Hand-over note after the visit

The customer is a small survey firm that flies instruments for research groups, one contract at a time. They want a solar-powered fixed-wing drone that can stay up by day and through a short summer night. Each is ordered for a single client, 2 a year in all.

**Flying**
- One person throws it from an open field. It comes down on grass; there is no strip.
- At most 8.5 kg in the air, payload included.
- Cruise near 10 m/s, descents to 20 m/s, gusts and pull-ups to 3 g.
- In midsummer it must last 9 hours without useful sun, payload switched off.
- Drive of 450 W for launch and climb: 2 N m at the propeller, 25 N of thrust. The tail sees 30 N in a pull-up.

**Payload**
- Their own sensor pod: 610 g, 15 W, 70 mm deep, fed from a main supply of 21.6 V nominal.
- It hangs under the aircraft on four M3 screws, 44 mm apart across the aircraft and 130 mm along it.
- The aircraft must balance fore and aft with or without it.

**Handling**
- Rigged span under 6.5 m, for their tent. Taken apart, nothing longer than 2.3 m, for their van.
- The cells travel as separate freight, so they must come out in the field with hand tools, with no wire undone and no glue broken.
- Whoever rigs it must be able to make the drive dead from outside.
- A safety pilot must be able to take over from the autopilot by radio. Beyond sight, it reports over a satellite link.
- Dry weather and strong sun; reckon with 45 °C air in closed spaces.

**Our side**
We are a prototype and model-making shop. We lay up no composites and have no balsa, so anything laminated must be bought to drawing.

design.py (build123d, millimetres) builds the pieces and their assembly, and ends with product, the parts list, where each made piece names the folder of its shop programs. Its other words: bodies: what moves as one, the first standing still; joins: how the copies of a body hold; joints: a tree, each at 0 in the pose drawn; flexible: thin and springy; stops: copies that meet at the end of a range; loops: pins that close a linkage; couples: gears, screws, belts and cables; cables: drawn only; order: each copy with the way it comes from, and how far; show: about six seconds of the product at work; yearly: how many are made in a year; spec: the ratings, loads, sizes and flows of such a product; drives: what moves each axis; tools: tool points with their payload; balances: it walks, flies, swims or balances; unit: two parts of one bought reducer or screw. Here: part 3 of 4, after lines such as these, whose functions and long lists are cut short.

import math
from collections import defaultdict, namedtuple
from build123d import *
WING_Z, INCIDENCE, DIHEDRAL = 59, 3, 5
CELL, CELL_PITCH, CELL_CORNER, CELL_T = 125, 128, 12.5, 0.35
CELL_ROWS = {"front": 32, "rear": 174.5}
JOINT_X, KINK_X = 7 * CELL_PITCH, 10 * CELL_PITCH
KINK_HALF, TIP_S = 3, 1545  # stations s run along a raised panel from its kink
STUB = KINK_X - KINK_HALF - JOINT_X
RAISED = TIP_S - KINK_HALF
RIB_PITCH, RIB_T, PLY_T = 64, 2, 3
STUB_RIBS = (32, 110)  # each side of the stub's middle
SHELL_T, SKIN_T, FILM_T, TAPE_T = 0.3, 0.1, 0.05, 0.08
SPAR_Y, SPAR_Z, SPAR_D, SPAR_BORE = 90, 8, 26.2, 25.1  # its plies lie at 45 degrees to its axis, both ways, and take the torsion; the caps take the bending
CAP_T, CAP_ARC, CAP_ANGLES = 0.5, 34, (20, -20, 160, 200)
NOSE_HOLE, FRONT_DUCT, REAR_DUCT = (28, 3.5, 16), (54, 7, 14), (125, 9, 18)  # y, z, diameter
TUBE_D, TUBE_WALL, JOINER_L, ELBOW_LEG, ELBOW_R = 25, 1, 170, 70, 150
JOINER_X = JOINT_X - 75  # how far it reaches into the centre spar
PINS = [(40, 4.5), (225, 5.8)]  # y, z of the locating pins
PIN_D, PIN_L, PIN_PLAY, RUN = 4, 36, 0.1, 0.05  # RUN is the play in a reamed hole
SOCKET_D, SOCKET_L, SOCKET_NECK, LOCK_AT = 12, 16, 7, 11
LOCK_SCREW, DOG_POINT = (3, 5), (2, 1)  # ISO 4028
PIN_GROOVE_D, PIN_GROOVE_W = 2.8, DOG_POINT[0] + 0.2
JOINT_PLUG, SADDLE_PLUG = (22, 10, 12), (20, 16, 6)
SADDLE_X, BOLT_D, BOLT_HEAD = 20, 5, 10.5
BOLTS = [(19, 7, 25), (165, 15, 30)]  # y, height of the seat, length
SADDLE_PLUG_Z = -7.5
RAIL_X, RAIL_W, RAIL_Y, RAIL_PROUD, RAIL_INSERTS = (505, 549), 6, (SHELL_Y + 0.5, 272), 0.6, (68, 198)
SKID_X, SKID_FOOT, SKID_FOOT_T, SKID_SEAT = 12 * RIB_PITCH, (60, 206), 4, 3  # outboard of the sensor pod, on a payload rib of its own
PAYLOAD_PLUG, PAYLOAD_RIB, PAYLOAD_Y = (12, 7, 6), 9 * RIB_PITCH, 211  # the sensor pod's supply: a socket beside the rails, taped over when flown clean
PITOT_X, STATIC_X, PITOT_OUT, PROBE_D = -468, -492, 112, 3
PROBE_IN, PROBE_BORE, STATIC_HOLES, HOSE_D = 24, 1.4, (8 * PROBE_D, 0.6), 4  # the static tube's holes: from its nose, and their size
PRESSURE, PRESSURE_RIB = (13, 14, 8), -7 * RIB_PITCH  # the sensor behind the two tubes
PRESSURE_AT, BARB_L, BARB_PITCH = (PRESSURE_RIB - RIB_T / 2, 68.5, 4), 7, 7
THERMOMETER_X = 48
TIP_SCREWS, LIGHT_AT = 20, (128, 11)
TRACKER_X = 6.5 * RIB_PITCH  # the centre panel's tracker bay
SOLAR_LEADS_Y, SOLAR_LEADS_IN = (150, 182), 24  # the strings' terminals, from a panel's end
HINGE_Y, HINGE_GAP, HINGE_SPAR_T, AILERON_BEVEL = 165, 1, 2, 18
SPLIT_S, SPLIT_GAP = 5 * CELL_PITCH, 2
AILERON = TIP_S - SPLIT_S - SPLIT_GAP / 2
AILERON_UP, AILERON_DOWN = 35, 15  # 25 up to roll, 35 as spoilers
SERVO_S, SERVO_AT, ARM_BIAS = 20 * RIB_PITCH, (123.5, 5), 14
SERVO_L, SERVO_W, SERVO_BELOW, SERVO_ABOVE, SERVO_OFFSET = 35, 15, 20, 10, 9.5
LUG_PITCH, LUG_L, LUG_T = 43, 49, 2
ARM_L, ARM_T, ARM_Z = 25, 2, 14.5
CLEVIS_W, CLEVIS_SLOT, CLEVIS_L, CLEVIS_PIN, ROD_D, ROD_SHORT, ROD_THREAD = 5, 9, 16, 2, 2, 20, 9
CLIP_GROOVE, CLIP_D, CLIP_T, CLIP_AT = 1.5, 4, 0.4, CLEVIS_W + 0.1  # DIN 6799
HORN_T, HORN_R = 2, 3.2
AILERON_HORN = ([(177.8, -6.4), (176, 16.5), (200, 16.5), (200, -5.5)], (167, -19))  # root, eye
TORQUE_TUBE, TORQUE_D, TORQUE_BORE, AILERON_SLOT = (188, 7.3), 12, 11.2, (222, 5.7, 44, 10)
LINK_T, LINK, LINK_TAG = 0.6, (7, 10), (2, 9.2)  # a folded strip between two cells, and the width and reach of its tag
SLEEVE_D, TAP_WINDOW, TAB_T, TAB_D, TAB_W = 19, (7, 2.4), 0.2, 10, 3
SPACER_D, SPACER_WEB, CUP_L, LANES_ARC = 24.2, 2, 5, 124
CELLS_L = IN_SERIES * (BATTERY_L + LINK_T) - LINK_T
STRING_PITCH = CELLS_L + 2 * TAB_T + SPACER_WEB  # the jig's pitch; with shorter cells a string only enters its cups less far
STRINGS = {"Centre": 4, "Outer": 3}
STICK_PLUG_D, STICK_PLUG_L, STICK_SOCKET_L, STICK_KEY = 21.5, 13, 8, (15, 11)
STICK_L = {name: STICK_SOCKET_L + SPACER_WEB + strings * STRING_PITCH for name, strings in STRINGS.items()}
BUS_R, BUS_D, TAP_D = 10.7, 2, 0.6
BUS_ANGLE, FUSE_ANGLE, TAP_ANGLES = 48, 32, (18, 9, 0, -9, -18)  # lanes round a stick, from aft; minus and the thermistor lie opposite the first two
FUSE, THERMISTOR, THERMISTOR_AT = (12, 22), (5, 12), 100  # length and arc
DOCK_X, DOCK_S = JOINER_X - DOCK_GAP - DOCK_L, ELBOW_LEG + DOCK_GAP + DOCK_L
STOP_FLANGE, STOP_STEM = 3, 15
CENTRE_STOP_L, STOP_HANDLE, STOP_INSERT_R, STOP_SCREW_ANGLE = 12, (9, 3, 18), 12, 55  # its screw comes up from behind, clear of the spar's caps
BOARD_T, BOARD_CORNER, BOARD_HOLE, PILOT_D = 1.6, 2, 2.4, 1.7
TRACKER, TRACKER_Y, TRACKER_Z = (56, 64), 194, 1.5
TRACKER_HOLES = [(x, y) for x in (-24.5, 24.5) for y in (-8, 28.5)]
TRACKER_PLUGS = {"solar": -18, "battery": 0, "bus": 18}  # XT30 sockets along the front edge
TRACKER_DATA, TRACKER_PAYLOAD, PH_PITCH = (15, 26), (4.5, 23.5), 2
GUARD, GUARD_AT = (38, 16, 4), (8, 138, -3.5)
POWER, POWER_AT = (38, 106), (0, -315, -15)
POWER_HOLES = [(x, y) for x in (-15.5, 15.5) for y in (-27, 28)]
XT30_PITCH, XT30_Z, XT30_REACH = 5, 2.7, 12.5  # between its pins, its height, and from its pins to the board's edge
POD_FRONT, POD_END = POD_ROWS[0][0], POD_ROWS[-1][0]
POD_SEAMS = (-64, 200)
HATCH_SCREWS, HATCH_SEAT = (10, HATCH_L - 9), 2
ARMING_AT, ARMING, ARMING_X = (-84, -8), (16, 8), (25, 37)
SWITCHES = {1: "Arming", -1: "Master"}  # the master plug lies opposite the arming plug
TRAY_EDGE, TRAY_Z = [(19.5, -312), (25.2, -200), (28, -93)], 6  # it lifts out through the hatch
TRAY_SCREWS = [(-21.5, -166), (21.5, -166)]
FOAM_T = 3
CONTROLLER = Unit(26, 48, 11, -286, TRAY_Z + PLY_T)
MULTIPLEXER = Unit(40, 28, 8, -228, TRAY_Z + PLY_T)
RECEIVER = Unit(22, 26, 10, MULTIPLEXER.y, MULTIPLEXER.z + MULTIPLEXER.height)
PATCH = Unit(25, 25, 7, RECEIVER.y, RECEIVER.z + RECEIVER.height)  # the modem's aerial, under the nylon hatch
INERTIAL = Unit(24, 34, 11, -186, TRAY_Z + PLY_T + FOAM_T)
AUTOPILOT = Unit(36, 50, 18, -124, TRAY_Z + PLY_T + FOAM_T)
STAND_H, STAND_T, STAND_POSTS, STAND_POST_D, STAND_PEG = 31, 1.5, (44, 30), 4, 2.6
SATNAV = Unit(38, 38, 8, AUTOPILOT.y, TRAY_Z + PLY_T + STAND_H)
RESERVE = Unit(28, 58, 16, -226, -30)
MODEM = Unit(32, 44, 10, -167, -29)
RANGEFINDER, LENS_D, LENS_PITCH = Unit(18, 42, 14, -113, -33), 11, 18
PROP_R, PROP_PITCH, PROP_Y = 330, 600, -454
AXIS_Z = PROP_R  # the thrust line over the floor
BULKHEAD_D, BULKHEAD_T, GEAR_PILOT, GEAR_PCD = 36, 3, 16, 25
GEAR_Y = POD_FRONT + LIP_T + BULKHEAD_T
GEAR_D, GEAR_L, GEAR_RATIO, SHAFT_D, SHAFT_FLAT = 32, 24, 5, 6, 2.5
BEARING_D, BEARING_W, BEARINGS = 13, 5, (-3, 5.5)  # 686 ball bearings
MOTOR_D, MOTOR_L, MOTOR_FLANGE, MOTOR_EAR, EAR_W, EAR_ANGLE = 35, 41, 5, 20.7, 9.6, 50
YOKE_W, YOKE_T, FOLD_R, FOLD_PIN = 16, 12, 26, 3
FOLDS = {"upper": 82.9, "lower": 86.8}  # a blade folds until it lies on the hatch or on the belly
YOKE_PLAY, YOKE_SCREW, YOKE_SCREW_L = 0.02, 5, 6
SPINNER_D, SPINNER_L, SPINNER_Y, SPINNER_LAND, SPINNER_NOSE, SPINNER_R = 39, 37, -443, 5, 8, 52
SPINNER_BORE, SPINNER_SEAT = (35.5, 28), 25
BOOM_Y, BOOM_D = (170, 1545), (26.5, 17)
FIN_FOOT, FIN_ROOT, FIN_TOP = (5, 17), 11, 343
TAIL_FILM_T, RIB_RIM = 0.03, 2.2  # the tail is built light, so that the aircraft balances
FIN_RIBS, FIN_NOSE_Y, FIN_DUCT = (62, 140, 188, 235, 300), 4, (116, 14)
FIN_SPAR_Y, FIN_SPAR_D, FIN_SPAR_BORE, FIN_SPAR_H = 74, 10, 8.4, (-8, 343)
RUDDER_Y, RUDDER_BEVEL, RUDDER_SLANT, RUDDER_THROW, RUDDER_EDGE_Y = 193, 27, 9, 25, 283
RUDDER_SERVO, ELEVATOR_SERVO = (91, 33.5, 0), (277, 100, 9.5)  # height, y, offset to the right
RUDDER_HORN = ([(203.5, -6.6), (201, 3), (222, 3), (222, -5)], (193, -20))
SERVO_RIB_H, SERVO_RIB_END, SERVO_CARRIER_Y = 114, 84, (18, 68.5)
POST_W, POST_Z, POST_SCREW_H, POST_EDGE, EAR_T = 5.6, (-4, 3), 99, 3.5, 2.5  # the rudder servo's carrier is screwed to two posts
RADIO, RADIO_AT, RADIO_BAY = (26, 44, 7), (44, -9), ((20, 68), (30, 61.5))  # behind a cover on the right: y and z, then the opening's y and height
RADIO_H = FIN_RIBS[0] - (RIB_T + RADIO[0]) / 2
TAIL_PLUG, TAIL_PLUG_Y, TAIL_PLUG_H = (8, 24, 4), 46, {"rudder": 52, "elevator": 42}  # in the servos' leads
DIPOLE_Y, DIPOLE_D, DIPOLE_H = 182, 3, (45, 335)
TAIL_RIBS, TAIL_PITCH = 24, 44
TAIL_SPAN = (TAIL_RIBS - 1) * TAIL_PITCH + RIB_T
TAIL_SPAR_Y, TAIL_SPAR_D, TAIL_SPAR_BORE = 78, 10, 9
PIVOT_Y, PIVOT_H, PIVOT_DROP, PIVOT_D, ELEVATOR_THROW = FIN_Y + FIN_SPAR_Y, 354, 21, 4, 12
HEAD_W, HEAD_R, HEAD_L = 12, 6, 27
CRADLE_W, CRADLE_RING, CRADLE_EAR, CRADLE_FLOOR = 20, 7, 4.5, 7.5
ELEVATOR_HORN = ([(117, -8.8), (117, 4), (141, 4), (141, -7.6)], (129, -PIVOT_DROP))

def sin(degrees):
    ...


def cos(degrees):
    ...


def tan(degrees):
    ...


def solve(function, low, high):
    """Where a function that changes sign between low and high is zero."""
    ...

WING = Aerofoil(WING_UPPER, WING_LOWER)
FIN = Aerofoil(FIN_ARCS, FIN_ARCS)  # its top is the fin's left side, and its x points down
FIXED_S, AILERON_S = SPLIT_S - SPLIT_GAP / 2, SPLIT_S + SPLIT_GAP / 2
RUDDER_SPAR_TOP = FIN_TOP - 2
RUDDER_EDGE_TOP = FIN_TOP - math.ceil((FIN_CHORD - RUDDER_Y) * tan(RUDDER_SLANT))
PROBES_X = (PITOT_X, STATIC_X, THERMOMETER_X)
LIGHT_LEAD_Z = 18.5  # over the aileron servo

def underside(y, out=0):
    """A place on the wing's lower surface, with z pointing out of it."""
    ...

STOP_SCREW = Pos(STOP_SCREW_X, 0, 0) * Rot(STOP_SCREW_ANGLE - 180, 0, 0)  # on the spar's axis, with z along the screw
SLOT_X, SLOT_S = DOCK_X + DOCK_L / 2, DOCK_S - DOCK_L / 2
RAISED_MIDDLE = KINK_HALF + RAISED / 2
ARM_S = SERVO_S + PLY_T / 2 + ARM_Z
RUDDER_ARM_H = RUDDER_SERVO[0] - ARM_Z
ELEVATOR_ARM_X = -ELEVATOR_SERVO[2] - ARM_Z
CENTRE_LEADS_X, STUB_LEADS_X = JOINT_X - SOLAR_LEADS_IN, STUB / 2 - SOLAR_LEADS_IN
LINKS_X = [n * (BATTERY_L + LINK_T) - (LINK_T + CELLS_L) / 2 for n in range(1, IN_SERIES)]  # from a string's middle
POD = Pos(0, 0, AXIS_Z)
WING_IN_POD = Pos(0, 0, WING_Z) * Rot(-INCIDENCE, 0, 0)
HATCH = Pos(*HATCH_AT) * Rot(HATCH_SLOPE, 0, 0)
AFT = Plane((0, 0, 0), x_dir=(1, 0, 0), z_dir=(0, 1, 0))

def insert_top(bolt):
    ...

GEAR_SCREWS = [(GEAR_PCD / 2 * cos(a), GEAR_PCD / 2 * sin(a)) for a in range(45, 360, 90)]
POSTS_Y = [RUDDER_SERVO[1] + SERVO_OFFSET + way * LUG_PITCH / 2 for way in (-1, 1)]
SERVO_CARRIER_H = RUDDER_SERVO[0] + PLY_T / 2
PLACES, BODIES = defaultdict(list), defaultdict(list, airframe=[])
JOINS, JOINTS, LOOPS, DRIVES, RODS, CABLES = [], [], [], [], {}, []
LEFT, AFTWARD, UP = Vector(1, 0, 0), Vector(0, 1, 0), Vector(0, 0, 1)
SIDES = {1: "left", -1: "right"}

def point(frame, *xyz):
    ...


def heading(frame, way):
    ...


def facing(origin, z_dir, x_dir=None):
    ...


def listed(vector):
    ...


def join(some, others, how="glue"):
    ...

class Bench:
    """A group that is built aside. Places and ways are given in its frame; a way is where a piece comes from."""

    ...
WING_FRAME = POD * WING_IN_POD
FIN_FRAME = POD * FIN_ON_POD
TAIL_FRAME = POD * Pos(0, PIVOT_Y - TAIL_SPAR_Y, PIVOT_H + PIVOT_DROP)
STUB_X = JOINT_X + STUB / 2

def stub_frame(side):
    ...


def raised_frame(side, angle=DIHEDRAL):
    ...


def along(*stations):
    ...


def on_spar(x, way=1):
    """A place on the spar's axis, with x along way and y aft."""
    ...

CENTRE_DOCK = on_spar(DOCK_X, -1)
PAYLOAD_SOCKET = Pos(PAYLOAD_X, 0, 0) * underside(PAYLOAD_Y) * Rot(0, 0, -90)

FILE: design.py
# ---------------------------------------------------------------- Servos and linkages
def fit_servo(bench, name, mount, at, way):
    """Screws a servo to two bushes in its rib or plate; at is the foot of its output, and its arm points along way."""
    out, lugs = heading(at, UP), [at * Pos(SERVO_OFFSET + end * LUG_PITCH / 2, 0, 0) for end in (-1, 1)]
    bench.fit("Lug bush", *[lug * Pos(0, 0, -PLY_T) * Rot(180, 0, 0) for lug in lugs], way=-out, travel=30, on=mount)
    case, output = bench.place("Servo case", at), bench.place("Servo output", at, body=f"{name} arm")
    bench.put(case + output, out)
    bench.fit("Lug screw", *[lug * Pos(0, 0, LUG_T) for lug in lugs], way=out, travel=30)
    arm = facing(at.position, out, way)
    PLACES["Servo output"][-1] = bench.frame * arm
    bench.fit("Servo arm", arm, way=out, travel=20, body=f"{name} arm")
    bench.fit("Arm screw", arm * Pos(0, 0, ARM_Z + ARM_T / 2), way=out, travel=20, body=f"{name} arm")
    DRIVES.append({"joint": f"{name} servo", "by": case + output, "rated": 0.25, "peak": 0.6, "speed": 240, "brake": False})
    return bench.frame * arm


def fit_linkage(bench, name, rod, arm, eye, hinge, axis, throw, **kind):
    """A pushrod from a servo's arm to a horn's eye, and the joints of that four-bar linkage."""
    hub, tip = point(arm, 0, 0, ARM_Z), point(arm, ARM_L, 0, ARM_Z)
    length, run = (eye - tip).length, (eye - tip).normalized()
    RODS[rod] = round(length - ROD_SHORT)
    link = Bench(f"{name} link", Pos(), f"{name} rod")
    link.fit(rod, facing((tip + eye - run * RODS[rod]) / 2, axis, run))
    ends = [facing(tip, axis, run), facing(eye, axis, -run)]
    for end in ends:
        link.fit("Lock nut", end * facing((CLEVIS_L, 0, 0), LEFT, AFTWARD), way=-heading(end, LEFT), travel=20)
    for end in ends:
        link.fit("Clevis", end, way=-heading(end, LEFT), travel=20)
    here = bench.frame.inverse()
    bench.take(link, heading(here, (tip - hub - run * run.dot(tip - hub)).normalized()), 200 if name == "elevator" else 40)
    out = heading(arm, UP)
    for end in ends:
        pin = here * facing(end.position + out * CLEVIS_W / 2, out, heading(end, LEFT))
        bench.fit("Clevis pin", pin, way=heading(pin, UP), travel=15, body=f"{name} rod")
        bench.fit("Clevis clip", pin * Pos(0, 0, -CLIP_AT - CLIP_T), way=-heading(pin, LEFT), travel=5, body=f"{name} rod")

    def servo_angle(deflection):
        moved = hinge + (eye - hinge).rotate(Axis((0, 0, 0), axis), deflection)
        return solve(lambda angle: (hub + (tip - hub).rotate(Axis((0, 0, 0), axis), angle) - moved).length - length, -70, 70)

    common = {"type": "hinge", "axis": listed(axis)}
    JOINTS.append({"name": f"{name} servo", "on": "airframe", "moves": f"{name} arm", "at": listed(hub), "range": sorted(round(servo_angle(d), 1) for d in throw), **common})
    JOINTS.append({"name": f"{name} rod", "on": f"{name} arm", "moves": f"{name} rod", "at": listed(tip), **common})
    JOINTS.append({"name": name, "on": "airframe", "moves": name, "at": listed(hinge), "range": list(throw), **common, **kind})
    LOOPS.append({"between": [f"{name} rod", name], "at": listed(eye), "axis": listed(axis)})


# ---------------------------------------------------------------- Wing
def build_spar(bench, panel, place, length, way=None, dock=None):
    """A spar gets its caps, and the dock for its battery, while it is a bare tube. Its ribs are then bonded in a comb jig, which sets their stations."""
    group = Bench(f"{bench.name} {panel.lower()} spar", bench.frame)
    spar = group.fit(f"{panel} spar", place)
    group.fit(f"{panel} spar cap", *[place * Rot(angle, 0, 0) for angle in CAP_ANGLES], way=LEFT, travel=length + 10, on=spar)
    if dock:
        plug, inward = Bench(f"{bench.name} dock", bench.frame), heading(dock, LEFT)
        plug.fit("Dock plug", dock * facing((0, 0, 0), LEFT, AFTWARD), way=inward, travel=20, on=plug.fit("Battery dock", dock, on=spar))
        group.take(plug, -inward, 110)
    bench.take(group, way, ELBOW_LEG + 20)
    return spar


def build_joint_rib(name, frame, x, way, male):
    """An end rib with its two pin sockets and its half of the plug; its face is at x and looks along way.

    Sockets and plugs are bonded with the two panels pushed together, so that they lie in line.
    """
    bench = Bench(name, frame)
    rib = bench.fit("Joint rib", Pos(x - way.X * PLY_T / 2, 0, 0))
    seats = [facing((x - way.X * PLY_T, *pin), way, -UP) for pin in PINS]
    sockets = bench.fit("Pin socket", *seats, way=-way, travel=20, on=rib)
    bench.fit("Joint plug" if male else "Joint socket", facing((x, *REAR_DUCT[:2]), way, -AFTWARD if male else AFTWARD), way=way, travel=20, on=rib)
    for seat, socket in zip(seats, sockets) if male else ():
        bench.fit("Locating pin", seat * Pos(0, 0, PLY_T - PIN_L / 2), way=way, travel=40, on=[socket])
    return bench, rib, [frame * seat for seat in seats]


def fit_tracker(bench, x, carrier, film):
    """Fills a tracker's bay from underneath, and tapes its cover on."""
    bench.fit("Tracker board", Pos(x, TRACKER_Y, TRACKER_Z), way=-UP, travel=20)
    bench.fit("Board screw", *[facing((x + u, TRACKER_Y + v, TRACKER_Z), -UP) for u, v in TRACKER_HOLES], way=-UP, travel=20)
    bench.fit("Battery protection", Pos(x, 0, 0) * Pos(*GUARD_AT), way=-UP, travel=20, on=carrier)
    bench.fit("Tracker cover", Pos(x, 0, 0), way=-UP, travel=20, on=film)


def strings_x(panel):
    """The middle of each string along its stick."""
    return [STICK_SOCKET_L + SPACER_WEB / 2 + (k + 0.5) * STRING_PITCH for k in range(STRINGS[panel])]


def in_lane(x, angle):
    return Pos(x, 0, 0) * Rot(angle, 0, 0)


def build_string(name, frame):
    """Six cells welded in series, sleeved, and fused at their plus; the frame is at their middle."""
    string, ends = Bench(name, frame), (CELLS_L + TAB_T) / 2
    cells = string.fit("Battery cell", Pos(-CELLS_L / 2, 0, 0) * Rot(0, 90, 0))
    string.fit("Cell tab", in_lane(-ends, -BUS_ANGLE), way=-LEFT, travel=10, on=cells, how="weld")
    for x, angle in zip(LINKS_X, TAP_ANGLES):
        link = string.fit("Cell link", in_lane(x, angle), way=LEFT, travel=10, on=cells[-1:], how="weld")
        cells += string.fit("Battery cell", Pos(x + LINK_T / 2, 0, 0) * Rot(0, 90, 0), way=LEFT, travel=10, on=link, how="weld")
    sleeve = string.fit("Cell sleeve", Pos(), way=LEFT, travel=CELLS_L + 10, on=cells, how="crimp")
    tab = string.fit("Cell tab", in_lane(ends, FUSE_ANGLE), way=LEFT, travel=10, on=cells[-1:], how="weld")
    fuse = in_lane((CELLS_L - FUSE[0]) / 2, FUSE_ANGLE)
    join(string.fit("String fuse", fuse, way=heading(fuse, AFTWARD), travel=10, on=tab, how="weld"), sleeve)
    return string, sleeve


def build_stick(name, frame, panel):
    """Strings end to end in one jacket, with a socket at the head and a pad on the foot; its frame is on the dock's face. It comes out by its stop."""
    stick, length = Bench(name, frame), STICK_L[panel]
    holders = stick.fit("Stick head", Pos())
    stick.fit("Stick socket", facing((0, 0, 0), -LEFT, -AFTWARD), way=-LEFT, travel=20, on=holders)
    for k, x in enumerate(strings_x(panel), 1):
        string, sleeve = build_string(f"{name} string {k}", frame * Pos(x, 0, 0))
        if k == 1:
            sensor = in_lane(THERMISTOR_AT - CELLS_L / 2, -FUSE_ANGLE)
            string.fit("Cell thermistor", sensor, way=heading(sensor, AFTWARD), travel=10, on=sleeve)
        stick.take(string, LEFT, 20)
        join(sleeve, holders[-1:])
        piece, at = ("Cell spacer", x + STRING_PITCH / 2) if k < STRINGS[panel] else ("Stick foot", length)
        holders += stick.fit(piece, Pos(at, 0, 0), way=LEFT, travel=20, on=sleeve)
    stick.fit(f"{panel} jacket", Pos(length / 2, 0, 0), way=LEFT, travel=length + 10, on=holders)
    pad = stick.fit("Battery pad", Pos(length, 0, 0), way=LEFT, travel=10, on=holders[-1:])
    return stick, pad


def fit_edges(bench, panel, x, ribs):
    strip = bench.fit(f"{panel} nose strip", Pos(x, 0, 0), way=-AFTWARD, travel=20, on=ribs)
    stringer = bench.fit(f"{panel} stringer", Pos(x, 0, 0), way=UP, travel=20, on=ribs)
    return strip, bench.fit(f"{panel} leading edge", Pos(x, 0, 0), way=-AFTWARD, travel=50, on=ribs + stringer)


def build_centre_panel():
    bench = Bench("centre panel", WING_FRAME)
    spar, ribs, lock_seats, at = build_spar(bench, "Centre", on_spar(0), 2 * JOINT_X, dock=CENTRE_DOCK), [], {}, {}
    for side in SIDES:
        way = LEFT * side
        stations = [("Saddle rib", SADDLE_X + PLY_T / 2)] + [("Wing rib", x) for x in range(RIB_PITCH, JOINT_X, RIB_PITCH)]
        if side > 0:
            stations = [(piece, x) for piece, x in stations if x != SKID_X and not RAIL_X[0] < x < RAIL_X[1]]
            stations += [("Payload rib", x) for x in (*RAIL_X, SKID_X)]
        for piece, x in sorted(stations, key=lambda station: station[1]):
            at[side * x] = bench.fit(piece, Pos(side * x, 0, 0), way=way, travel=JOINT_X - x + 10, on=spar)
            ribs += at[side * x]
        group, rib, lock_seats[side] = build_joint_rib(f"{SIDES[side]} end rib", WING_FRAME, side * JOINT_X, way, False)
        bench.take(group, way, 40)
        join(rib, spar)
        ribs += rib
    saddle_ribs = at[SADDLE_X + PLY_T / 2] + at[-SADDLE_X - PLY_T / 2]
    bench.fit("Front bolt block", Pos(), way=UP, on=saddle_ribs)
    block = bench.fit("Rear bolt block", Pos(), way=UP, on=saddle_ribs)
    bench.fit("Saddle plug", facing((0, REAR_DUCT[0], SADDLE_PLUG_Z), -UP, -LEFT), way=-UP, travel=20, on=block)
    for x in (*RAIL_X, SKID_X):
        for y in RAIL_INSERTS:
            seat = Pos(x, 0, 0) * underside(y, RAIL_PROUD)
            bench.fit("Threaded bush", seat, way=heading(seat, UP), travel=15, on=at[x])
    bench.fit("Payload socket", PAYLOAD_SOCKET, way=-UP, travel=20, on=at[PAYLOAD_RIB])
    bench.fit("Grommet", on_spar(SLOT_X), way=AFTWARD, travel=10, on=spar)
    carrier = bench.fit("Tracker carrier", Pos(TRACKER_X, 0, 0), way=UP, on=at[TRACKER_X - RIB_PITCH / 2] + at[TRACKER_X + RIB_PITCH / 2])
    edge = bench.fit("Centre trailing edge", Pos(), way=AFTWARD, travel=30, on=ribs)
    strip, shell = fit_edges(bench, "Centre", 0, ribs)
    for piece, x in zip(("Pitot tube", "Static tube", "Temperature sensor"), PROBES_X):
        bench.fit(piece, facing((x, 0, 0), -AFTWARD), way=-AFTWARD, travel=40, on=strip)
    skin = bench.fit("Centre upper skin", Pos(), way=UP, on=ribs + shell + edge)
    for row in CELL_ROWS:
        bench.fit(f"Centre {row} module", Pos(), way=UP, on=skin)
    film = bench.fit("Centre film", Pos(), way=-UP, on=carrier + shell + edge + [rib for rib in ribs if "Payload" not in rib])
    fit_tracker(bench, TRACKER_X, carrier, film)
    bench.fit("Pressure sensor", facing(PRESSURE_AT, -LEFT, AFTWARD), way=-UP, travel=30, on=at[PRESSURE_RIB])
    bench.fit("Sensor cover", Pos(), way=-UP, travel=20, on=film)
    bench.fit("Socket patch", Pos(), way=-UP, travel=20, on=film)

    stick, pad = build_stick("centre stick", WING_FRAME * CENTRE_DOCK, "Centre")
    screw = on_spar(0) * STOP_SCREW
    stop, outward = Bench("centre stop", WING_FRAME), heading(screw, UP)
    stop.fit("Insert M3", screw * Pos(0, 0, STOP_INSERT_R), way=outward, travel=20, on=stop.fit("Centre stop", screw * Rot(0, 0, 180), on=pad), how="press")
    stick.take(stop, LEFT, 20)
    bench.take(stick, -LEFT, 2 * JOINT_X)
    bench.fit("Cover screw", screw * Pos(0, 0, SPAR_D / 2), way=outward, travel=40)
    bench.fit("Screw patch", Pos(), way=-UP, travel=20, on=film)
    return bench, film + shell, lock_seats


def build_aileron(side):
    name, way, middle = f"{SIDES[side]} aileron", LEFT * side, Pos(side * (AILERON_S + AILERON / 2), 0, 0)
    bench = Bench(name, raised_frame(side), name)
    spar = bench.fit("Aileron spar", middle)
    stations = [ARM_S + (HORN_T + RIB_T) / 2, *(s for s in range(SPLIT_S + RIB_PITCH, TIP_S - RIB_PITCH, RIB_PITCH) if s != SERVO_S)]
    ribs = bench.fit("Aileron rib", *along(*[side * s for s in stations]), way=AFTWARD, travel=20, on=spar)
    horn = bench.fit("Aileron horn", Pos(side * ARM_S, 0, 0), way=-way, travel=10, on=ribs[:1])
    bench.fit("Torque tube", middle * Pos(0, *TORQUE_TUBE), way=way, travel=AILERON + 10, on=ribs + horn)
    ribs += bench.fit("Aileron end rib", *along(side * (AILERON_S + RIB_T / 2), side * (TIP_S - RIB_T / 2)), way=AFTWARD, travel=20, on=spar)
    frame = ribs + spar + bench.fit("Aileron trailing edge", middle, way=AFTWARD, travel=20, on=ribs)
    skin = bench.fit("Aileron upper skin", middle, way=UP, travel=20, on=frame)
    bench.fit("Aileron module", Pos(side * (SPLIT_S + 3.5 * CELL_PITCH), 0, 0), way=UP, travel=20, on=skin)
    bench.fit(f"{SIDES[side].title()} aileron film", Pos(), way=WING.aftward(-1), travel=150, on=frame)
    return bench, skin, middle

def build_outer_panel(side):
    name, way, hand = SIDES[side], LEFT * side, SIDES[side].title()
    stub, raised = Bench(f"{name} panel", stub_frame(side)), Bench(f"{name} raised part", raised_frame(side))
    raised.steps = stub.steps  # one group, with two frames
    kink = stub.frame.inverse() * raised_frame(side, DIHEDRAL / 2)
    elbow = stub.fit("Spar elbow", kink * on_spar(0))
    wedge = raised.fit("Kink rib", raised.frame.inverse() * stub.frame * kink * Pos(0, 0, SPAR_Z), way=way, travel=ELBOW_LEG + 20)

    spar = build_spar(stub, "Stub", on_spar(0), STUB, -way)
    ribs = stub.fit("Wing rib", *along(side * (STUB - RIB_T) / 2, *[end * x for x in STUB_RIBS for end in (1, -1)]), way=-way, travel=STUB + 10, on=spar)
    group, rib, _ = build_joint_rib(f"{name} root rib", stub.frame, -side * STUB / 2, -way, True)
    stub.take(group, -way, 40)
    join(rib + elbow, spar)
    join(wedge, ribs[:1])
    stub.fit("Joiner", facing((side * (JOINER_X - STUB_X), SPAR_Y, SPAR_Z), way), way=-way, travel=JOINER_L, on=spar)
    carrier = stub.fit("Tracker carrier", Pos(), way=UP, on=ribs[1:3])
    ribs += rib
    edge = stub.fit("Stub trailing edge", Pos(), way=AFTWARD, travel=30, on=ribs)
    _, stub_shell = fit_edges(stub, "Stub", 0, ribs)
    skin = stub.fit("Stub upper skin", Pos(), way=UP, on=ribs + stub_shell + edge)
    film = stub.fit("Stub film", Pos(), way=-UP, on=ribs + stub_shell + edge + carrier)
    fit_tracker(stub, 0, carrier, film)

    dock = on_spar(side * DOCK_S, side)
    spar = build_spar(raised, "Outer", on_spar(side * RAISED_MIDDLE, side), RAISED, way, dock)
    join(elbow, spar)
    stations = [KINK_HALF + RIB_T / 2, *range(RIB_PITCH, SPLIT_S, RIB_PITCH), FIXED_S - RIB_T / 2]
    long_ribs = raised.fit("Wing rib", *along(*[side * s for s in stations]), way=way, travel=TIP_S + 10, on=spar)
    join(wedge, long_ribs[:1])
    raised.fit("Grommet", on_spar(side * SLOT_S), way=AFTWARD, travel=10, on=spar)
    short_ribs = raised.fit("Nose rib", *along(*[side * s for s in range(SPLIT_S + RIB_PITCH, SERVO_S, RIB_PITCH)]), way=way, travel=AILERON, on=spar)
    group = Bench(f"{name} servo rib", raised.frame)
    short_ribs += group.fit("Servo rib", Pos(side * SERVO_S, 0, 0), on=spar)
    arm = fit_servo(group, f"{name} aileron", short_ribs[-1:], facing((side * (SERVO_S + PLY_T / 2), *SERVO_AT), way, AFTWARD), Vector(0, -sin(ARM_BIAS), -cos(ARM_BIAS)))
    raised.take(group, way, TIP_S - SERVO_S + 40)
    short_ribs += raised.fit("Nose rib", *along(*[side * s for s in range(SERVO_S + RIB_PITCH, TIP_S - RIB_PITCH, RIB_PITCH)]), way=way, travel=250, on=spar)
    group = Bench(f"{name} tip rib", raised.frame)
    tip = group.fit("Tip rib", Pos(side * (TIP_S - PLY_T / 2), 0, 0), on=spar)
    tip_screws = [facing((side * TIP_S, SPAR_Y + end * TIP_SCREWS, SPAR_Z), way) for end in (-1, 1)]
    group.fit("Threaded bush", *tip_screws, way=way, travel=10, on=tip)
    group.fit(f"{hand} light", facing((side * (TIP_S - PLY_T - 1), *LIGHT_AT), way), way=-way, travel=20, on=tip)
    raised.take(group, way, 30)
    short_ribs += tip
    edges = raised.fit("Outer trailing edge", Pos(side * (KINK_HALF + FIXED_S) / 2, 0, 0), way=AFTWARD, travel=30, on=long_ribs)
    edges += raised.fit("Hinge spar", Pos(side * (FIXED_S + TIP_S) / 2, 0, 0), way=AFTWARD, travel=150, on=short_ribs)
    ribs = long_ribs + short_ribs
    _, shell = fit_edges(raised, "Outer", side * RAISED_MIDDLE, ribs)
    outer_skin = raised.fit(f"{hand} upper skin", Pos(), way=UP, on=ribs + shell + edges)
    outer_film = raised.fit(f"{hand} film", Pos(), way=-UP, on=ribs + shell + edges)
    raised.fit(f"{hand} servo cover", Pos(), way=Vector(0, -sin(ARM_BIAS), -cos(ARM_BIAS)), on=outer_film)
    for row, cells in (("front", 12), ("rear", 5)):
        stub.fit(f"Stub {row} module", Pos(side * KINK_HALF / 2, 0, 0), way=UP, travel=20, on=skin)
        raised.fit(f"Outer {row} module", Pos(side * cells * CELL_PITCH / 2, 0, 0), way=UP, travel=20, on=outer_skin)

    aileron, aileron_skin, middle = build_aileron(side)
    raised.take(aileron, Vector(0, 0.6, -0.8), 80)
    tape = raised.fit("Aileron hinge tape", middle, way=UP, travel=20, on=outer_skin + aileron_skin)
    eye, hinge = (point(raised.frame, side * ARM_S, *yz) for yz in (AILERON_HORN[1], WING.at(HINGE_Y, 1, SKIN_T + TAPE_T / 2)))
    fit_linkage(raised, f"{name} aileron", "Aileron pushrod", arm, eye, hinge, heading(raised.frame, LEFT), (-AILERON_DOWN, AILERON_UP), flexes=tape[0])

    stick, pad = build_stick(f"{name} stick", raised.frame * dock, "Outer")
    stick.fit("Battery stop", facing((TIP_S - DOCK_S, 0, 0), LEFT, AFTWARD), way=LEFT, travel=20, on=pad)
    raised.take(stick, way, TIP_S)
    raised.fit("Cover screw", *[screw * Pos(0, 0, STOP_FLANGE) for screw in tip_screws], way=way, travel=20)
    return stub, film + stub_shell


# ---------------------------------------------------------------- Tail
def at_height(h):
    return Pos(-h, 0, 0)


def build_rudder():
    bench = Bench("rudder", FIN_FRAME, "rudder")
    spar = bench.fit("Rudder spar", at_height((FIN_ROOT + RUDDER_SPAR_TOP) / 2))
    heights = [RUDDER_ARM_H - (HORN_T + RIB_T) / 2, FIN_ROOT + RIB_T / 2, *FIN_RIBS, RUDDER_EDGE_TOP - RIB_T / 2]
    ribs = bench.fit("Rudder rib", *map(at_height, heights), way=AFTWARD, travel=20, on=spar)
    frame = ribs + spar + bench.fit("Rudder trailing edge", at_height((FIN_ROOT + RUDDER_EDGE_TOP) / 2), way=AFTWARD, travel=20, on=ribs)
    bench.fit("Rudder horn", at_height(RUDDER_ARM_H), way=Vector(0, sin(RUDDER_BEVEL), -cos(RUDDER_BEVEL)), travel=30, on=ribs[:1])
    bench.fit("Rudder right film", Pos(), way=FIN.aftward(-1), travel=120, on=frame)
    return bench, bench.fit("Rudder left film", Pos(), way=UP, travel=20, on=frame)


def build_fin():
    bench, up, middle = Bench("fin", FIN_FRAME), -LEFT, at_height((FIN_FOOT[1] + FIN_TOP) / 2)
    spar = bench.fit("Fin spar", Pos(-sum(FIN_SPAR_H) / 2, FIN_SPAR_Y, 0))
    foot = bench.fit("Fin foot", Pos(), way=-up, on=spar)
    ribs = bench.fit("Fin rib", at_height(FIN_RIBS[0]), way=up, travel=FIN_TOP, on=spar)
    half_rib = bench.fit("Fin servo rib", at_height(SERVO_RIB_H), way=up, travel=FIN_TOP, on=spar)
    upper = bench.fit("Fin rib", *map(at_height, FIN_RIBS[1:]), way=up, travel=FIN_TOP, on=spar)
    bench.fit("Telemetry aerial", Pos(0, DIPOLE_Y, 0), way=up, travel=FIN_TOP, on=ribs + upper)
    elevator_at = facing((-ELEVATOR_SERVO[0], ELEVATOR_SERVO[1], -ELEVATOR_SERVO[2]), -UP, LEFT)
    mount = bench.fit("Elevator servo plate", elevator_at, way=-UP, on=upper[-2:])
    top = Bench("fin top", FIN_FRAME)
    pivot = Pos(-PIVOT_H, FIN_SPAR_Y, 0) * Rot(0, -90, 0)
    head = top.fit("Fin head", pivot, on=spar)
    for side in SIDES:
        bush = pivot * facing((side * HEAD_W / 2, 0, 0), -LEFT * side)
        top.fit("Pivot bush", bush, way=-heading(bush, UP), travel=20, on=head)
    ribs += upper + top.fit("Fin cap", at_height(FIN_TOP - RIB_T / 2), way=-up, on=head)
    bench.take(top, up)
    bench.fit("Fin nose strip", middle, way=-AFTWARD, travel=20, on=ribs + half_rib)
    frame = ribs + half_rib + foot + bench.fit("Fin post", middle, way=AFTWARD, travel=20, on=ribs)
    right_film = bench.fit("Fin right film", Pos(), way=-UP, on=frame)
    elevator_arm = fit_servo(bench, "elevator", mount, elevator_at, AFTWARD)
    film = bench.fit("Fin left film", Pos(), way=UP, on=frame)

    group = Bench("rudder servo", FIN_FRAME)  # servo and radio go in through the covered fin's two openings, as they do in service
    carrier = group.fit("Servo carrier", at_height(SERVO_CARRIER_H))
    rudder_arm = fit_servo(group, "rudder", carrier, facing((-RUDDER_SERVO[0], *RUDDER_SERVO[1:]), -up, AFTWARD), -UP)
    bench.take(group, UP)
    bench.fit("Carrier screw", *[Pos(-POST_SCREW_H, y, POST_Z[1] + EAR_T) for y in POSTS_Y], way=UP, travel=30)
    bench.fit("Fin cover", Pos(), way=UP, travel=20, on=film)
    group = Bench("radio", FIN_FRAME)
    radio = group.fit("Telemetry radio", Pos(-RADIO_H, *RADIO_AT), on=ribs[:1])
    group.fit("Servo plug", *[Pos(-h, TAIL_PLUG_Y, RADIO_AT[1] + RADIO[2]) for h in TAIL_PLUG_H.values()], way=UP, travel=20, on=radio)
    bench.take(group, -UP, 40)
    bench.fit("Radio cover", Pos(), way=-UP, travel=20, on=right_film)

    rudder, rudder_film = build_rudder()
    bench.take(rudder, Vector(0, 0.6, -0.8))
    tape = bench.fit("Rudder hinge tape", Pos(), way=UP, travel=20, on=film + rudder_film)
    eye, hinge = (point(FIN_FRAME, -RUDDER_ARM_H, *yz) for yz in (RUDDER_HORN[1], FIN.at(RUDDER_Y, 1, TAIL_FILM_T + TAPE_T / 2)))
    fit_linkage(bench, "rudder", "Rudder pushrod", rudder_arm, eye, hinge, UP, (-RUDDER_THROW, RUDDER_THROW), flexes=tape[0])
    return bench, spar + foot, elevator_arm


def build_tailplane():
    bench = Bench("tailplane", TAIL_FRAME, "elevator")
    spar = bench.fit("Tail spar", Pos(0, TAIL_SPAR_Y, 0))
    bench.fit("Tail cradle", Pos(0, TAIL_SPAR_Y, -PIVOT_DROP), way=LEFT, travel=TAIL_SPAN / 2 + 30, on=spar)
    ribs = []
    for side in SIDES:
        stations = [side * (k + 0.5) * TAIL_PITCH for k in range(TAIL_RIBS // 2)]
        root = bench.fit("Tail root rib", Pos(stations[0], 0, 0), way=LEFT * side, travel=TAIL_SPAN / 2, on=spar)
        ribs += root + bench.fit("Tail rib", *along(*stations[1:-1]), way=LEFT * side, travel=TAIL_SPAN / 2, on=spar)
        ribs += bench.fit("Tail tip", Pos(stations[-1], 0, 0), way=LEFT * side, travel=20, on=spar)
    bench.fit("Elevator horn", Pos(ELEVATOR_ARM_X, 0, 0), way=-UP, travel=30, on=root)
    edge = bench.fit("Tail trailing edge", Pos(), way=AFTWARD, travel=20, on=ribs)
    nose = Bench("tail nose", TAIL_FRAME, "elevator")
    shell = nose.fit("Tail leading edge", Pos(), on=ribs)
    nose.fit("Tail nose strip", Pos(), way=AFTWARD, travel=100, on=shell)
    bench.take(nose, Vector(0, -cos(6), sin(6)), 100)
    bench.fit("Tail upper film", Pos(), way=UP, travel=20, on=ribs + shell + edge)
    bench.fit("Tail lower film", Pos(), way=-UP, travel=40, on=ribs + shell + edge)
    return bench


# ---------------------------------------------------------------- Pod and drive
DRIVE = AFT.offset(GEAR_Y).location
STATOR = DRIVE * Rot(0, 0, EAR_ANGLE)


def seat(unit):
    return Pos(0, unit.y, unit.z)


def build_tray():
    bench = Bench("tray", POD)
    tray = bench.fit("Tray", Pos(0, 0, TRAY_Z))
    bench.fit("Speed controller", seat(CONTROLLER), way=UP, travel=20, on=tray)
    multiplexer = bench.fit("Multiplexer", seat(MULTIPLEXER), way=UP, travel=20, on=tray)
    receiver = bench.fit("Radio receiver", seat(RECEIVER), way=UP, travel=20, on=multiplexer)
    bench.fit("Modem aerial", seat(PATCH), way=UP, travel=20, on=receiver)
    for name, unit in (("Inertial unit", INERTIAL), ("Autopilot", AUTOPILOT)):
        damper = bench.fit(f"{name} damper", seat(unit) * Pos(0, 0, -FOAM_T), way=UP, travel=20, on=tray)
        bench.fit(name, seat(unit), way=UP, travel=20, on=damper)
    stand = bench.fit("Aerial stand", seat(SATNAV) * Pos(0, 0, -STAND_H), way=UP, on=tray)
    bench.fit("Satellite receiver", seat(SATNAV), way=UP, on=stand)
    return bench


def fit_equipment(bench, nose):
    """All but the gearbox screws and the two sockets with their plugs goes in through the hatch, and comes out again without a bond being broken."""
    drive, bearings = Bench("drive", POD), [DRIVE * Pos(0, 0, z) for z in BEARINGS]
    stator = drive.place("Motor stator", STATOR)
    unit = drive.place("Gearbox housing", DRIVE) + stator + drive.place("Bearing outer ring", *bearings)
    unit += drive.place("Gearbox output", DRIVE, body="propeller") + drive.place("Bearing inner ring", *bearings, body="propeller")
    drive.put(unit + drive.place("Motor rotor", DRIVE, body="motor rotor") + drive.place("Sun pinion", DRIVE, body="motor rotor"))
    drive.fit("Lead guard", STATOR, way=AFTWARD, on=stator)
    bench.lower(bench.aside(drive), 135)
    bench.fit("Gearbox screw", *[DRIVE * Pos(x, y, -BULKHEAD_T) * Rot(180, 0, 0) for x, y in GEAR_SCREWS], way=-AFTWARD, travel=40)
    bench.lower(bench.place("Power board", Pos(*POWER_AT)), 60, 4)
    bench.fit("Board screw", *[Pos(*POWER_AT) * Pos(x, y, BOARD_T) for x, y in POWER_HOLES], way=UP, travel=90)
    for name, unit in (("Reserve pack", RESERVE), ("Satellite modem", MODEM), ("Rangefinder", RANGEFINDER)):
        bench.fit(name, seat(unit), way=UP, travel=110, on=nose)
    for side, name in SWITCHES.items():
        way, mouth = LEFT * side, (side * ARMING_X[1], *ARMING_AT)
        socket = bench.fit(f"{name} socket", facing(mouth, way, AFTWARD), way=way, travel=30, on=nose)
        bench.fit(f"{name} plug", facing(mouth, -way, -AFTWARD), way=way, travel=20, on=socket, how="press")  # its sprung contacts grip
    bench.take(build_tray(), UP, 80)
    bench.fit("Tray screw", *[Pos(x, y, TRAY_Z + PLY_T) for x, y in TRAY_SCREWS], way=UP, travel=70)


def build_propeller(hatch, nose):
    bench = Bench("propeller", POD * Pos(0, PROP_Y, 0), "propeller")
    yoke = bench.fit("Yoke", Pos())
    for name, turn, rest in (("upper", 0, hatch), ("lower", 180, nose)):
        root = Rot(0, turn, 0) * Pos(0, 0, FOLD_R)
        blade = bench.fit("Blade", root, way=heading(root, UP), travel=30, body=f"{name} blade")
        for piece, way in (("Blade screw", LEFT), ("Blade nut", -LEFT)):
            bench.fit(piece, root * facing(way * YOKE_W / 2, way), way=heading(root, way), travel=30)
        JOINTS.append({
            "name": f"{name} fold", "type": "hinge", "on": "propeller", "moves": f"{name} blade", "holds_by": "load",
            "at": listed((bench.frame * root).position), "axis": listed(heading(root, -LEFT)), "range": [0, FOLDS[name]],
        })
        STOPS.extend({"joint": f"{name} fold", "at": angle, "between": blade + other} for angle, other in ((0, yoke), (FOLDS[name], rest)))
    return bench


def build_aircraft():
    """Screws in metal that have no locking nut go in with thread-locking compound."""
    bench = Bench("aircraft", POD)
    nose = bench.fit("Pod nose", Pos())
    bench.fit("Insert M3", *[HATCH * Pos(0, y, 0) for y in HATCH_SCREWS], way=heading(HATCH, UP), on=nose, how="press")  # inserts are set hot
    bench.fit("Bulkhead", DRIVE * Pos(0, 0, -BULKHEAD_T), way=AFTWARD, travel=POD_SEAMS[0] - POD_FRONT + 10, on=nose)
    middle = bench.fit("Pod middle", Pos(), way=AFTWARD, travel=30, on=nose)
    up = heading(WING_IN_POD, UP)
    bench.fit("Insert M5", *[WING_IN_POD * Pos(0, bolt[0], insert_top(bolt)) for bolt in BOLTS], way=up, on=middle, how="press")
    bench.fit("Saddle socket", WING_IN_POD * Pos(0, REAR_DUCT[0], SADDLE_PLUG_Z), way=up, on=middle)
    rear = Bench("rear fuselage", POD)
    cone = rear.fit("Tail cone", Pos(), on=middle)
    boom = rear.fit("Boom", Pos(), way=-AFTWARD, travel=BOOM_Y[1] - POD_SEAMS[1] + 20, on=cone + middle)
    bench.take(rear, AFTWARD, 30)

    fin, fin_root, elevator_arm = build_fin()
    bench.take(fin, UP)
    join(fin_root, boom)
    bench.take(build_tailplane(), UP)
    for piece, way in (("Pivot screw", LEFT), ("Pivot nut", -LEFT)):
        bench.fit(piece, facing(Vector(0, PIVOT_Y, PIVOT_H) + way * CRADLE_W / 2, way), way=way, travel=30, body="elevator")
    eye, hinge = point(TAIL_FRAME, ELEVATOR_ARM_X, *ELEVATOR_HORN[1]), point(POD, ELEVATOR_ARM_X, PIVOT_Y, PIVOT_H)
    fit_linkage(bench, "elevator", "Elevator pushrod", elevator_arm, eye, hinge, LEFT, (-ELEVATOR_THROW, ELEVATOR_THROW))

    centre, centre_film, lock_seats = build_centre_panel()
    bench.take(centre, up, 80)
    for name, (y, z, _) in zip(("Front", "Rear"), BOLTS):
        bench.fit(f"{name} wing bolt", WING_IN_POD * Pos(0, y, z), way=up)
    for side in SIDES:
        panel, film = build_outer_panel(side)
        bench.take(panel, LEFT * side, JOINER_L)
        locks = [POD.inverse() * socket * facing((PIN_GROOVE_D / 2 + LOCK_SCREW[1], 0, -LOCK_AT), LEFT) for socket in lock_seats[side]]
        bench.fit("Lock screw", *locks, way=-up, travel=30)
        bench.fit("Joint tape", WING_IN_POD * Pos(side * JOINT_X, 0, 0), way=heading(WING_IN_POD, Vector(0, -cos(10), -sin(10))), on=centre_film + film)

    rail = WING_IN_POD * Pos(SKID_X, 0, 0)
    bench.fit("Skid", rail, way=-up)
    for y in RAIL_INSERTS:
        screw = rail * underside(y, RAIL_PROUD + SKID_SEAT)
        bench.fit("Cover screw", screw, way=heading(screw, UP), travel=40)

    fit_equipment(bench, nose)
    hatch = bench.fit("Hatch", Pos(), way=heading(HATCH, UP))
    bench.fit("Cover screw", *[HATCH * Pos(0, y, HATCH_SEAT) for y in HATCH_SCREWS], way=heading(HATCH, UP))
    bench.take(build_propeller(hatch, nose), -AFTWARD, 40)
    bench.fit("Yoke screw", facing((SHAFT_FLAT + YOKE_SCREW_L, PROP_Y, 0), LEFT), way=LEFT, travel=30, body="propeller")
    spinner = facing((0, SPINNER_Y, 0), -AFTWARD, LEFT)
    bench.fit("Spinner", spinner, way=-AFTWARD, body="propeller")
    bench.fit("Spinner screw", spinner * Pos(0, 0, SPINNER_SEAT), way=-AFTWARD, body="propeller")
    return bench.steps


STOPS = []
JOINTS += [
    {"name": name, "type": "hinge", "on": "airframe", "moves": name, "at": [0, PROP_Y, AXIS_Z], "axis": [0, -1, 0]} for name in ("propeller", "motor rotor")
]
ORDER = build_aircraft()

# ================================================================ Cables
# Supply rails
#   Solar      three strings of 28, 30 and 30 cells, 16 to 17 V, 5.8 A each -> tracker J1
#   Battery    6S4P in the centre spar and 6S3P in each outer spar, 21.6 V (25.2 full), 34 Ah; a 7 A fuse on each string -> stick socket
#              -> dock plug -> protection, with five cell taps and a thermistor -> tracker J2
#   Bus        each tracker's 15 A fuse, switch and ideal diode, J3 -> joint plugs -> saddle plug -> power board J1 (XT60), 25 A at most.
#              No pack can charge another, and the autopilot arms only while the trackers report all three within 1 V
#   Master     one pole of the master plug grounds the wake wire of all three switches (tracker J4), and the other closes the reserve's plus.
#              With it pulled, or a panel off, the plugs are dead and nothing draws on the cells
#   Motor      power board J2, arming plug (pulling it cuts the drive), 30 A fuse, J3 (XT60) -> speed controller, 55 A -> three phases
#   Payload    bus -> the centre tracker's 2 A fuse, J5 (JST PH) -> payload socket, 21.6 V 15 W
#   6 V 2.5 A  power board J4 (JST XH) -> multiplexer -> four servos (0.6 A each stalled), radio receiver and position lights
#   5 V 2 A    power board J5 (JST PH) -> autopilot -> inertial unit, satellite receiver, modem, rangefinder, telemetry radio, air sensors
#   Reserve    7.4 V pack -> master plug -> power board J6 (JST XA, latched), through a diode into both regulators; the bus keeps it charged.
#              J4, J5 and J6 are of three series, so their leads can't be swapped
# Signals: autopilot and radio receiver -> multiplexer -> controller and servos; trackers and air sensors -> saddle plug -> autopilot.
RED, BLACK, GREY, ORANGE = "red rubber", "black rubber", "grey rubber", "orange rubber"
POLES = ((RED, 1), (BLACK, -1))
DUCT_Y, LOW_LANE, HIGH_LANE, UNDER_SPAR = REAR_DUCT[0], 6, 12, -7.2


def run(frame, *points):
    return [point(frame, *xyz) for xyz in points]


def lead(d, finish, corners, bodies=("airframe", "airframe")):
    """A cable in straight runs, bent round each corner."""
    ways = [(b - a).normalized() for a, b in zip(corners, corners[1:])]
    through = [(corners[0], ways[0])]
    for corner, before, after in zip(corners[1:], ways, ways[1:]):
        cut = max(3.2 * d * tan(before.get_angle(after) / 2), 1)
        for spot, way in ((corner - before * cut, before), (corner + after * cut, after)):
            if (spot - through[-1][0]).length > 0.5 and (spot - corners[-1]).length > 0.5:
                through.append((spot, way))
    through.append((corners[-1], ways[-1]))
    owners = [bodies[2 * k >= len(through)] for k in range(len(through))]
    CABLES.append({"d": d, "finish": finish, "through": [[owner, listed(spot), listed(way)] for owner, (spot, way) in zip(owners, through)]})


def twin(d, finish, corners):
    """A lead of two cores side by side: supply and signal in its colour, and the return in black."""
    for colour, side in ((finish, 1), (BLACK, -1)):
        lead(d, colour, [corner + Vector(1, 1, 1) * side * 0.36 * d for corner in corners])


def ribbon(frame, start, end, rise, bodies=("airframe", "airframe"), end_frame=None):
    """A flat jumper between two solar modules, from (x, y) to (x, y) over the top of the wing."""
    a, b = (point(place, x, *WING.at(y, 1, SKIN_T + CELL_T + 0.2)) for place, (x, y) in ((frame, start), (end_frame or frame, end)))
    lift = heading(frame, UP) * rise
    lead(0.3, "tin", [a, a + (b - a) * 0.3 + lift, a + (b - a) * 0.7 + lift, b], bodies)


def wire_tracker(bay, terminals, ends):
    """The leads of one tracker bay. terminals: x of the solar string's ends; ends: how the bus's two wires and the data lead go on from their lanes."""
    edge, level = TRACKER_Y - TRACKER[1] / 2, TRACKER_Z + BOARD_T + XT30_Z
    pins = edge + XT30_REACH
    guard_rear, guard_z = GUARD_AT[1] + GUARD[1] / 2, GUARD_AT[2] + GUARD[2] / 2
    front, rear = (run(bay, (terminals, *WING.at(y, 1, SKIN_T)), (terminals, y, 13)) for y in SOLAR_LEADS_Y)
    for (finish, pole), start, lane in zip(POLES, (rear + run(bay, (terminals, SOLAR_LEADS_Y[0] + 3, 13)), front), (SOLAR_LEADS_Y[0] + 3, SOLAR_LEADS_Y[0])):
        x = TRACKER_PLUGS["solar"] + pole * XT30_PITCH / 2
        lead(2, finish, start + run(bay, (x, lane, 13), (x, edge, level), (x, pins, level)))
    for (finish, pole), lane, end in zip(POLES, (DUCT_Y - 5, DUCT_Y), ends):
        x = TRACKER_PLUGS["battery"] + pole * XT30_PITCH / 2
        lead(2, finish, run(bay, (x, guard_rear, guard_z), (x, guard_rear + 3, guard_z), (x, edge - 4, level), (x, pins, level)))
        x = TRACKER_PLUGS["bus"] + pole * XT30_PITCH / 2
        lead(2, finish, run(bay, (x, pins, level), (x, edge - 3, level), (x, lane, LOW_LANE)) + end(lane))
    x, y = TRACKER_DATA[0], TRACKER_Y + TRACKER_DATA[1]
    twin(0.9, GREY, run(bay, (x, y, TRACKER_Z + BOARD_T), (x, y, 13.5), (x, edge - 8, 13.5), (x, DUCT_Y + 5, LOW_LANE)) + ends[2](DUCT_Y + 5))


def wire_stick(frame, panel):
    """Inside the jacket: the plus bus from fuse to fuse, the minus bus from tab to tab, a tap from link to link at each of the five levels, and the thermistor."""
    def at(x, angle, radius):
        return point(frame * in_lane(x, angle), 0, radius, 0)

    middles, on_sleeve = strings_x(panel), (SLEEVE_D + TAP_D) / 2 + RUN
    fuses = [x + CELLS_L / 2 - FUSE[0] + 2 for x in middles]
    for before, x in zip([STICK_SOCKET_L, *fuses], fuses):
        lead(BUS_D, RED, [at(before, BUS_ANGLE, BUS_R), at(x, BUS_ANGLE, BUS_R)])
    tabs = [x - CELLS_L / 2 for x in middles]
    for before, x in zip([STICK_SOCKET_L, *tabs], tabs):
        lead(BUS_D, BLACK, [at(before, -BUS_ANGLE, BUS_R), at(x - TAB_T, -BUS_ANGLE, BUS_R)])
    for link, angle in zip(LINKS_X, TAP_ANGLES):
        tags = [x + link for x in middles]
        for before, x in zip([STICK_SOCKET_L, *tags], tags):
            start = [at(before, angle, SLEEVE_D / 2)] if before in tags else []
            lead(TAP_D, GREY, start + [at(before + 2.5 * len(start), angle, on_sleeve), at(x - 2.5, angle, on_sleeve), at(x, angle, SLEEVE_D / 2)])
    for angle in (-FUSE_ANGLE - 2, -FUSE_ANGLE + 2):
        lead(TAP_D, GREY, [at(x, angle, on_sleeve + 0.2) for x in (STICK_SOCKET_L, tabs[0] + THERMISTOR_AT - THERMISTOR[0] / 2)])


def wire_dock(frame, slot, side, bay, bends=lambda lane: []):
    """From the dock's plug out through the grommet, and inboard along the low lanes to the protection module."""
    z = GUARD_AT[2] + GUARD[2] / 2
    for k, (lay, d, finish) in enumerate(((lead, BUS_D, RED), (lead, BUS_D, BLACK), (twin, 1.2, GREY)), -1):
        x, lane, end = slot + side * 3 * k, DUCT_Y + 5 * k, -side * 4 * k
        out = run(frame, (x, SPAR_Y + STICK_PLUG_D / 2, SPAR_Z), (x, SPAR_Y + SPAR_D / 2 + 4, SPAR_Z), (x, lane, LOW_LANE))
        lay(d, finish, out + bends(lane) + run(bay, (side * 27, lane, LOW_LANE), (end, DUCT_Y - 11, 0), (end, GUARD_AT[1] - GUARD[1] / 2, z)))


def under_spar(frame, x):
    """From the front duct to the room behind the spar."""
    return run(frame, (x, *FRONT_DUCT[:2]), (x, SPAR_Y - 18, UNDER_SPAR), (x, SPAR_Y + 10, UNDER_SPAR), (x, SPAR_Y + 20, LOW_LANE - 2))


def wire_centre_panel():
    bay, plug_top = WING_FRAME * Pos(TRACKER_X, 0, 0), SADDLE_PLUG_Z + SADDLE_PLUG[2]
    wire_tracker(bay, CENTRE_LEADS_X - TRACKER_X, [lambda lane: run(WING_FRAME, (7, lane, LOW_LANE), (7, lane, plug_top))] * 3)
    wire_stick(WING_FRAME * CENTRE_DOCK, "Centre")
    wire_dock(WING_FRAME, SLOT_X, 1, bay)
    for side in SIDES:
        for lay, d, finish, lane in ((lead, 2, RED, DUCT_Y - 5), (lead, 2, BLACK, DUCT_Y), (twin, 1, ORANGE, DUCT_Y + 5)):
            x = 0 if side > 0 else -6
            lay(d, finish, run(WING_FRAME, (side * (JOINT_X - JOINT_PLUG[2]), lane, HIGH_LANE), (x, lane, HIGH_LANE), (x, lane, plug_top)))
    ribbon(WING_FRAME, (20 - JOINT_X, 153), (20 - JOINT_X, 178), 0.3)
    for finish, pole in POLES:  # the payload's supply, through the ribs' rear slots
        x, y, z = point(PAYLOAD_SOCKET, pole * PH_PITCH / 2, 0, -PAYLOAD_PLUG[2])
        pin, over = (TRACKER_X + TRACKER_PAYLOAD[0] + pole * PH_PITCH / 2, TRACKER_Y + TRACKER_PAYLOAD[1]), HIGH_LANE + 2
        corners = (x, y, z), (x, y, LOW_LANE), (pin[0] + 22, y, LOW_LANE), (pin[0] + 4, y, HIGH_LANE), (*pin, over), (*pin, TRACKER_Z + BOARD_T)
        lead(1.2, finish, run(WING_FRAME, *corners))
    x, y, z = PRESSURE_AT
    port_x, front = x - PRESSURE[2] / 2, y - PRESSURE[0] / 2
    for tube_x, port_z, bend in ((PITOT_X, z - BARB_PITCH / 2, 7), (STATIC_X, z + BARB_PITCH / 2, 11)):  # silicone hoses, pushed on to tube and barb
        corners = (tube_x, PROBE_IN, 0), (tube_x, PROBE_IN + bend, 0), (port_x, front - BARB_L - bend, port_z), (port_x, front - BARB_L, port_z)
        lead(HOSE_D, "clear", run(WING_FRAME, *corners))
    duct_y, duct_z, _ = FRONT_DUCT
    starts = {-3: [(x - 1.5, front, z), (x - 1.5, duct_y, z), (x + 20, duct_y, duct_z)], 3: [(THERMOMETER_X, PROBE_IN, 0), (THERMOMETER_X, duct_y, duct_z)]}
    for x, start in starts.items():
        twin(0.9, GREY, run(WING_FRAME, *start) + under_spar(WING_FRAME, x) + run(WING_FRAME, (x, DUCT_Y - 6, LOW_LANE - 2), (x, DUCT_Y - 6, plug_top)))


def wire_outer_panel(side):
    stub, raised, aileron = stub_frame(side), raised_frame(side), f"{SIDES[side]} aileron"
    kink, plug = raised_frame(side, DIHEDRAL / 2), side * (JOINT_PLUG[2] - STUB / 2)
    wire_tracker(stub, -side * STUB_LEADS_X, [lambda lane: run(stub, (plug, lane, LOW_LANE))] * 3)
    wire_stick(raised * on_spar(side * DOCK_S, side), "Outer")
    wire_dock(raised, side * SLOT_S, side, stub, lambda lane: run(kink, (0, lane, LOW_LANE)))
    servo = side * (SERVO_S + PLY_T / 2 - SERVO_BELOW)
    start = lambda lane: run(stub, (plug, lane, HIGH_LANE)) + run(kink, (0, lane, HIGH_LANE))
    twin(1, ORANGE, start(DUCT_Y + 3) + run(raised, (servo - side * 30, DUCT_Y + 3, HIGH_LANE), (servo - side * 12, DUCT_Y + 3, 7), (servo, DUCT_Y + 3, 7)))
    for finish, pole in POLES:
        y, z = DUCT_Y + 0.7 * pole, LIGHT_LEAD_Z
        over = [(side * (SERVO_S + s), y, height) for s, height in ((-56, HIGH_LANE), (-30, z), (25, z), (52, HIGH_LANE), (210, HIGH_LANE))]
        lead(1, finish, start(y - 2) + run(raised, *over, (side * (TIP_S - PLY_T - 5), LIGHT_AT[0] + pole, LIGHT_AT[1])))
    for y in (95, 235):
        ribbon(stub, (side * (STUB / 2 - 6), y), (side * 8, y), 0.6, end_frame=raised)
    ribbon(raised, (side * (TIP_S - 40), 152), (side * (TIP_S - 40), 179), 2, ("airframe", aileron))
    ribbon(raised, (side * (SPLIT_S - 22), 178), (side * (SPLIT_S + 22), 178), 4, ("airframe", aileron))
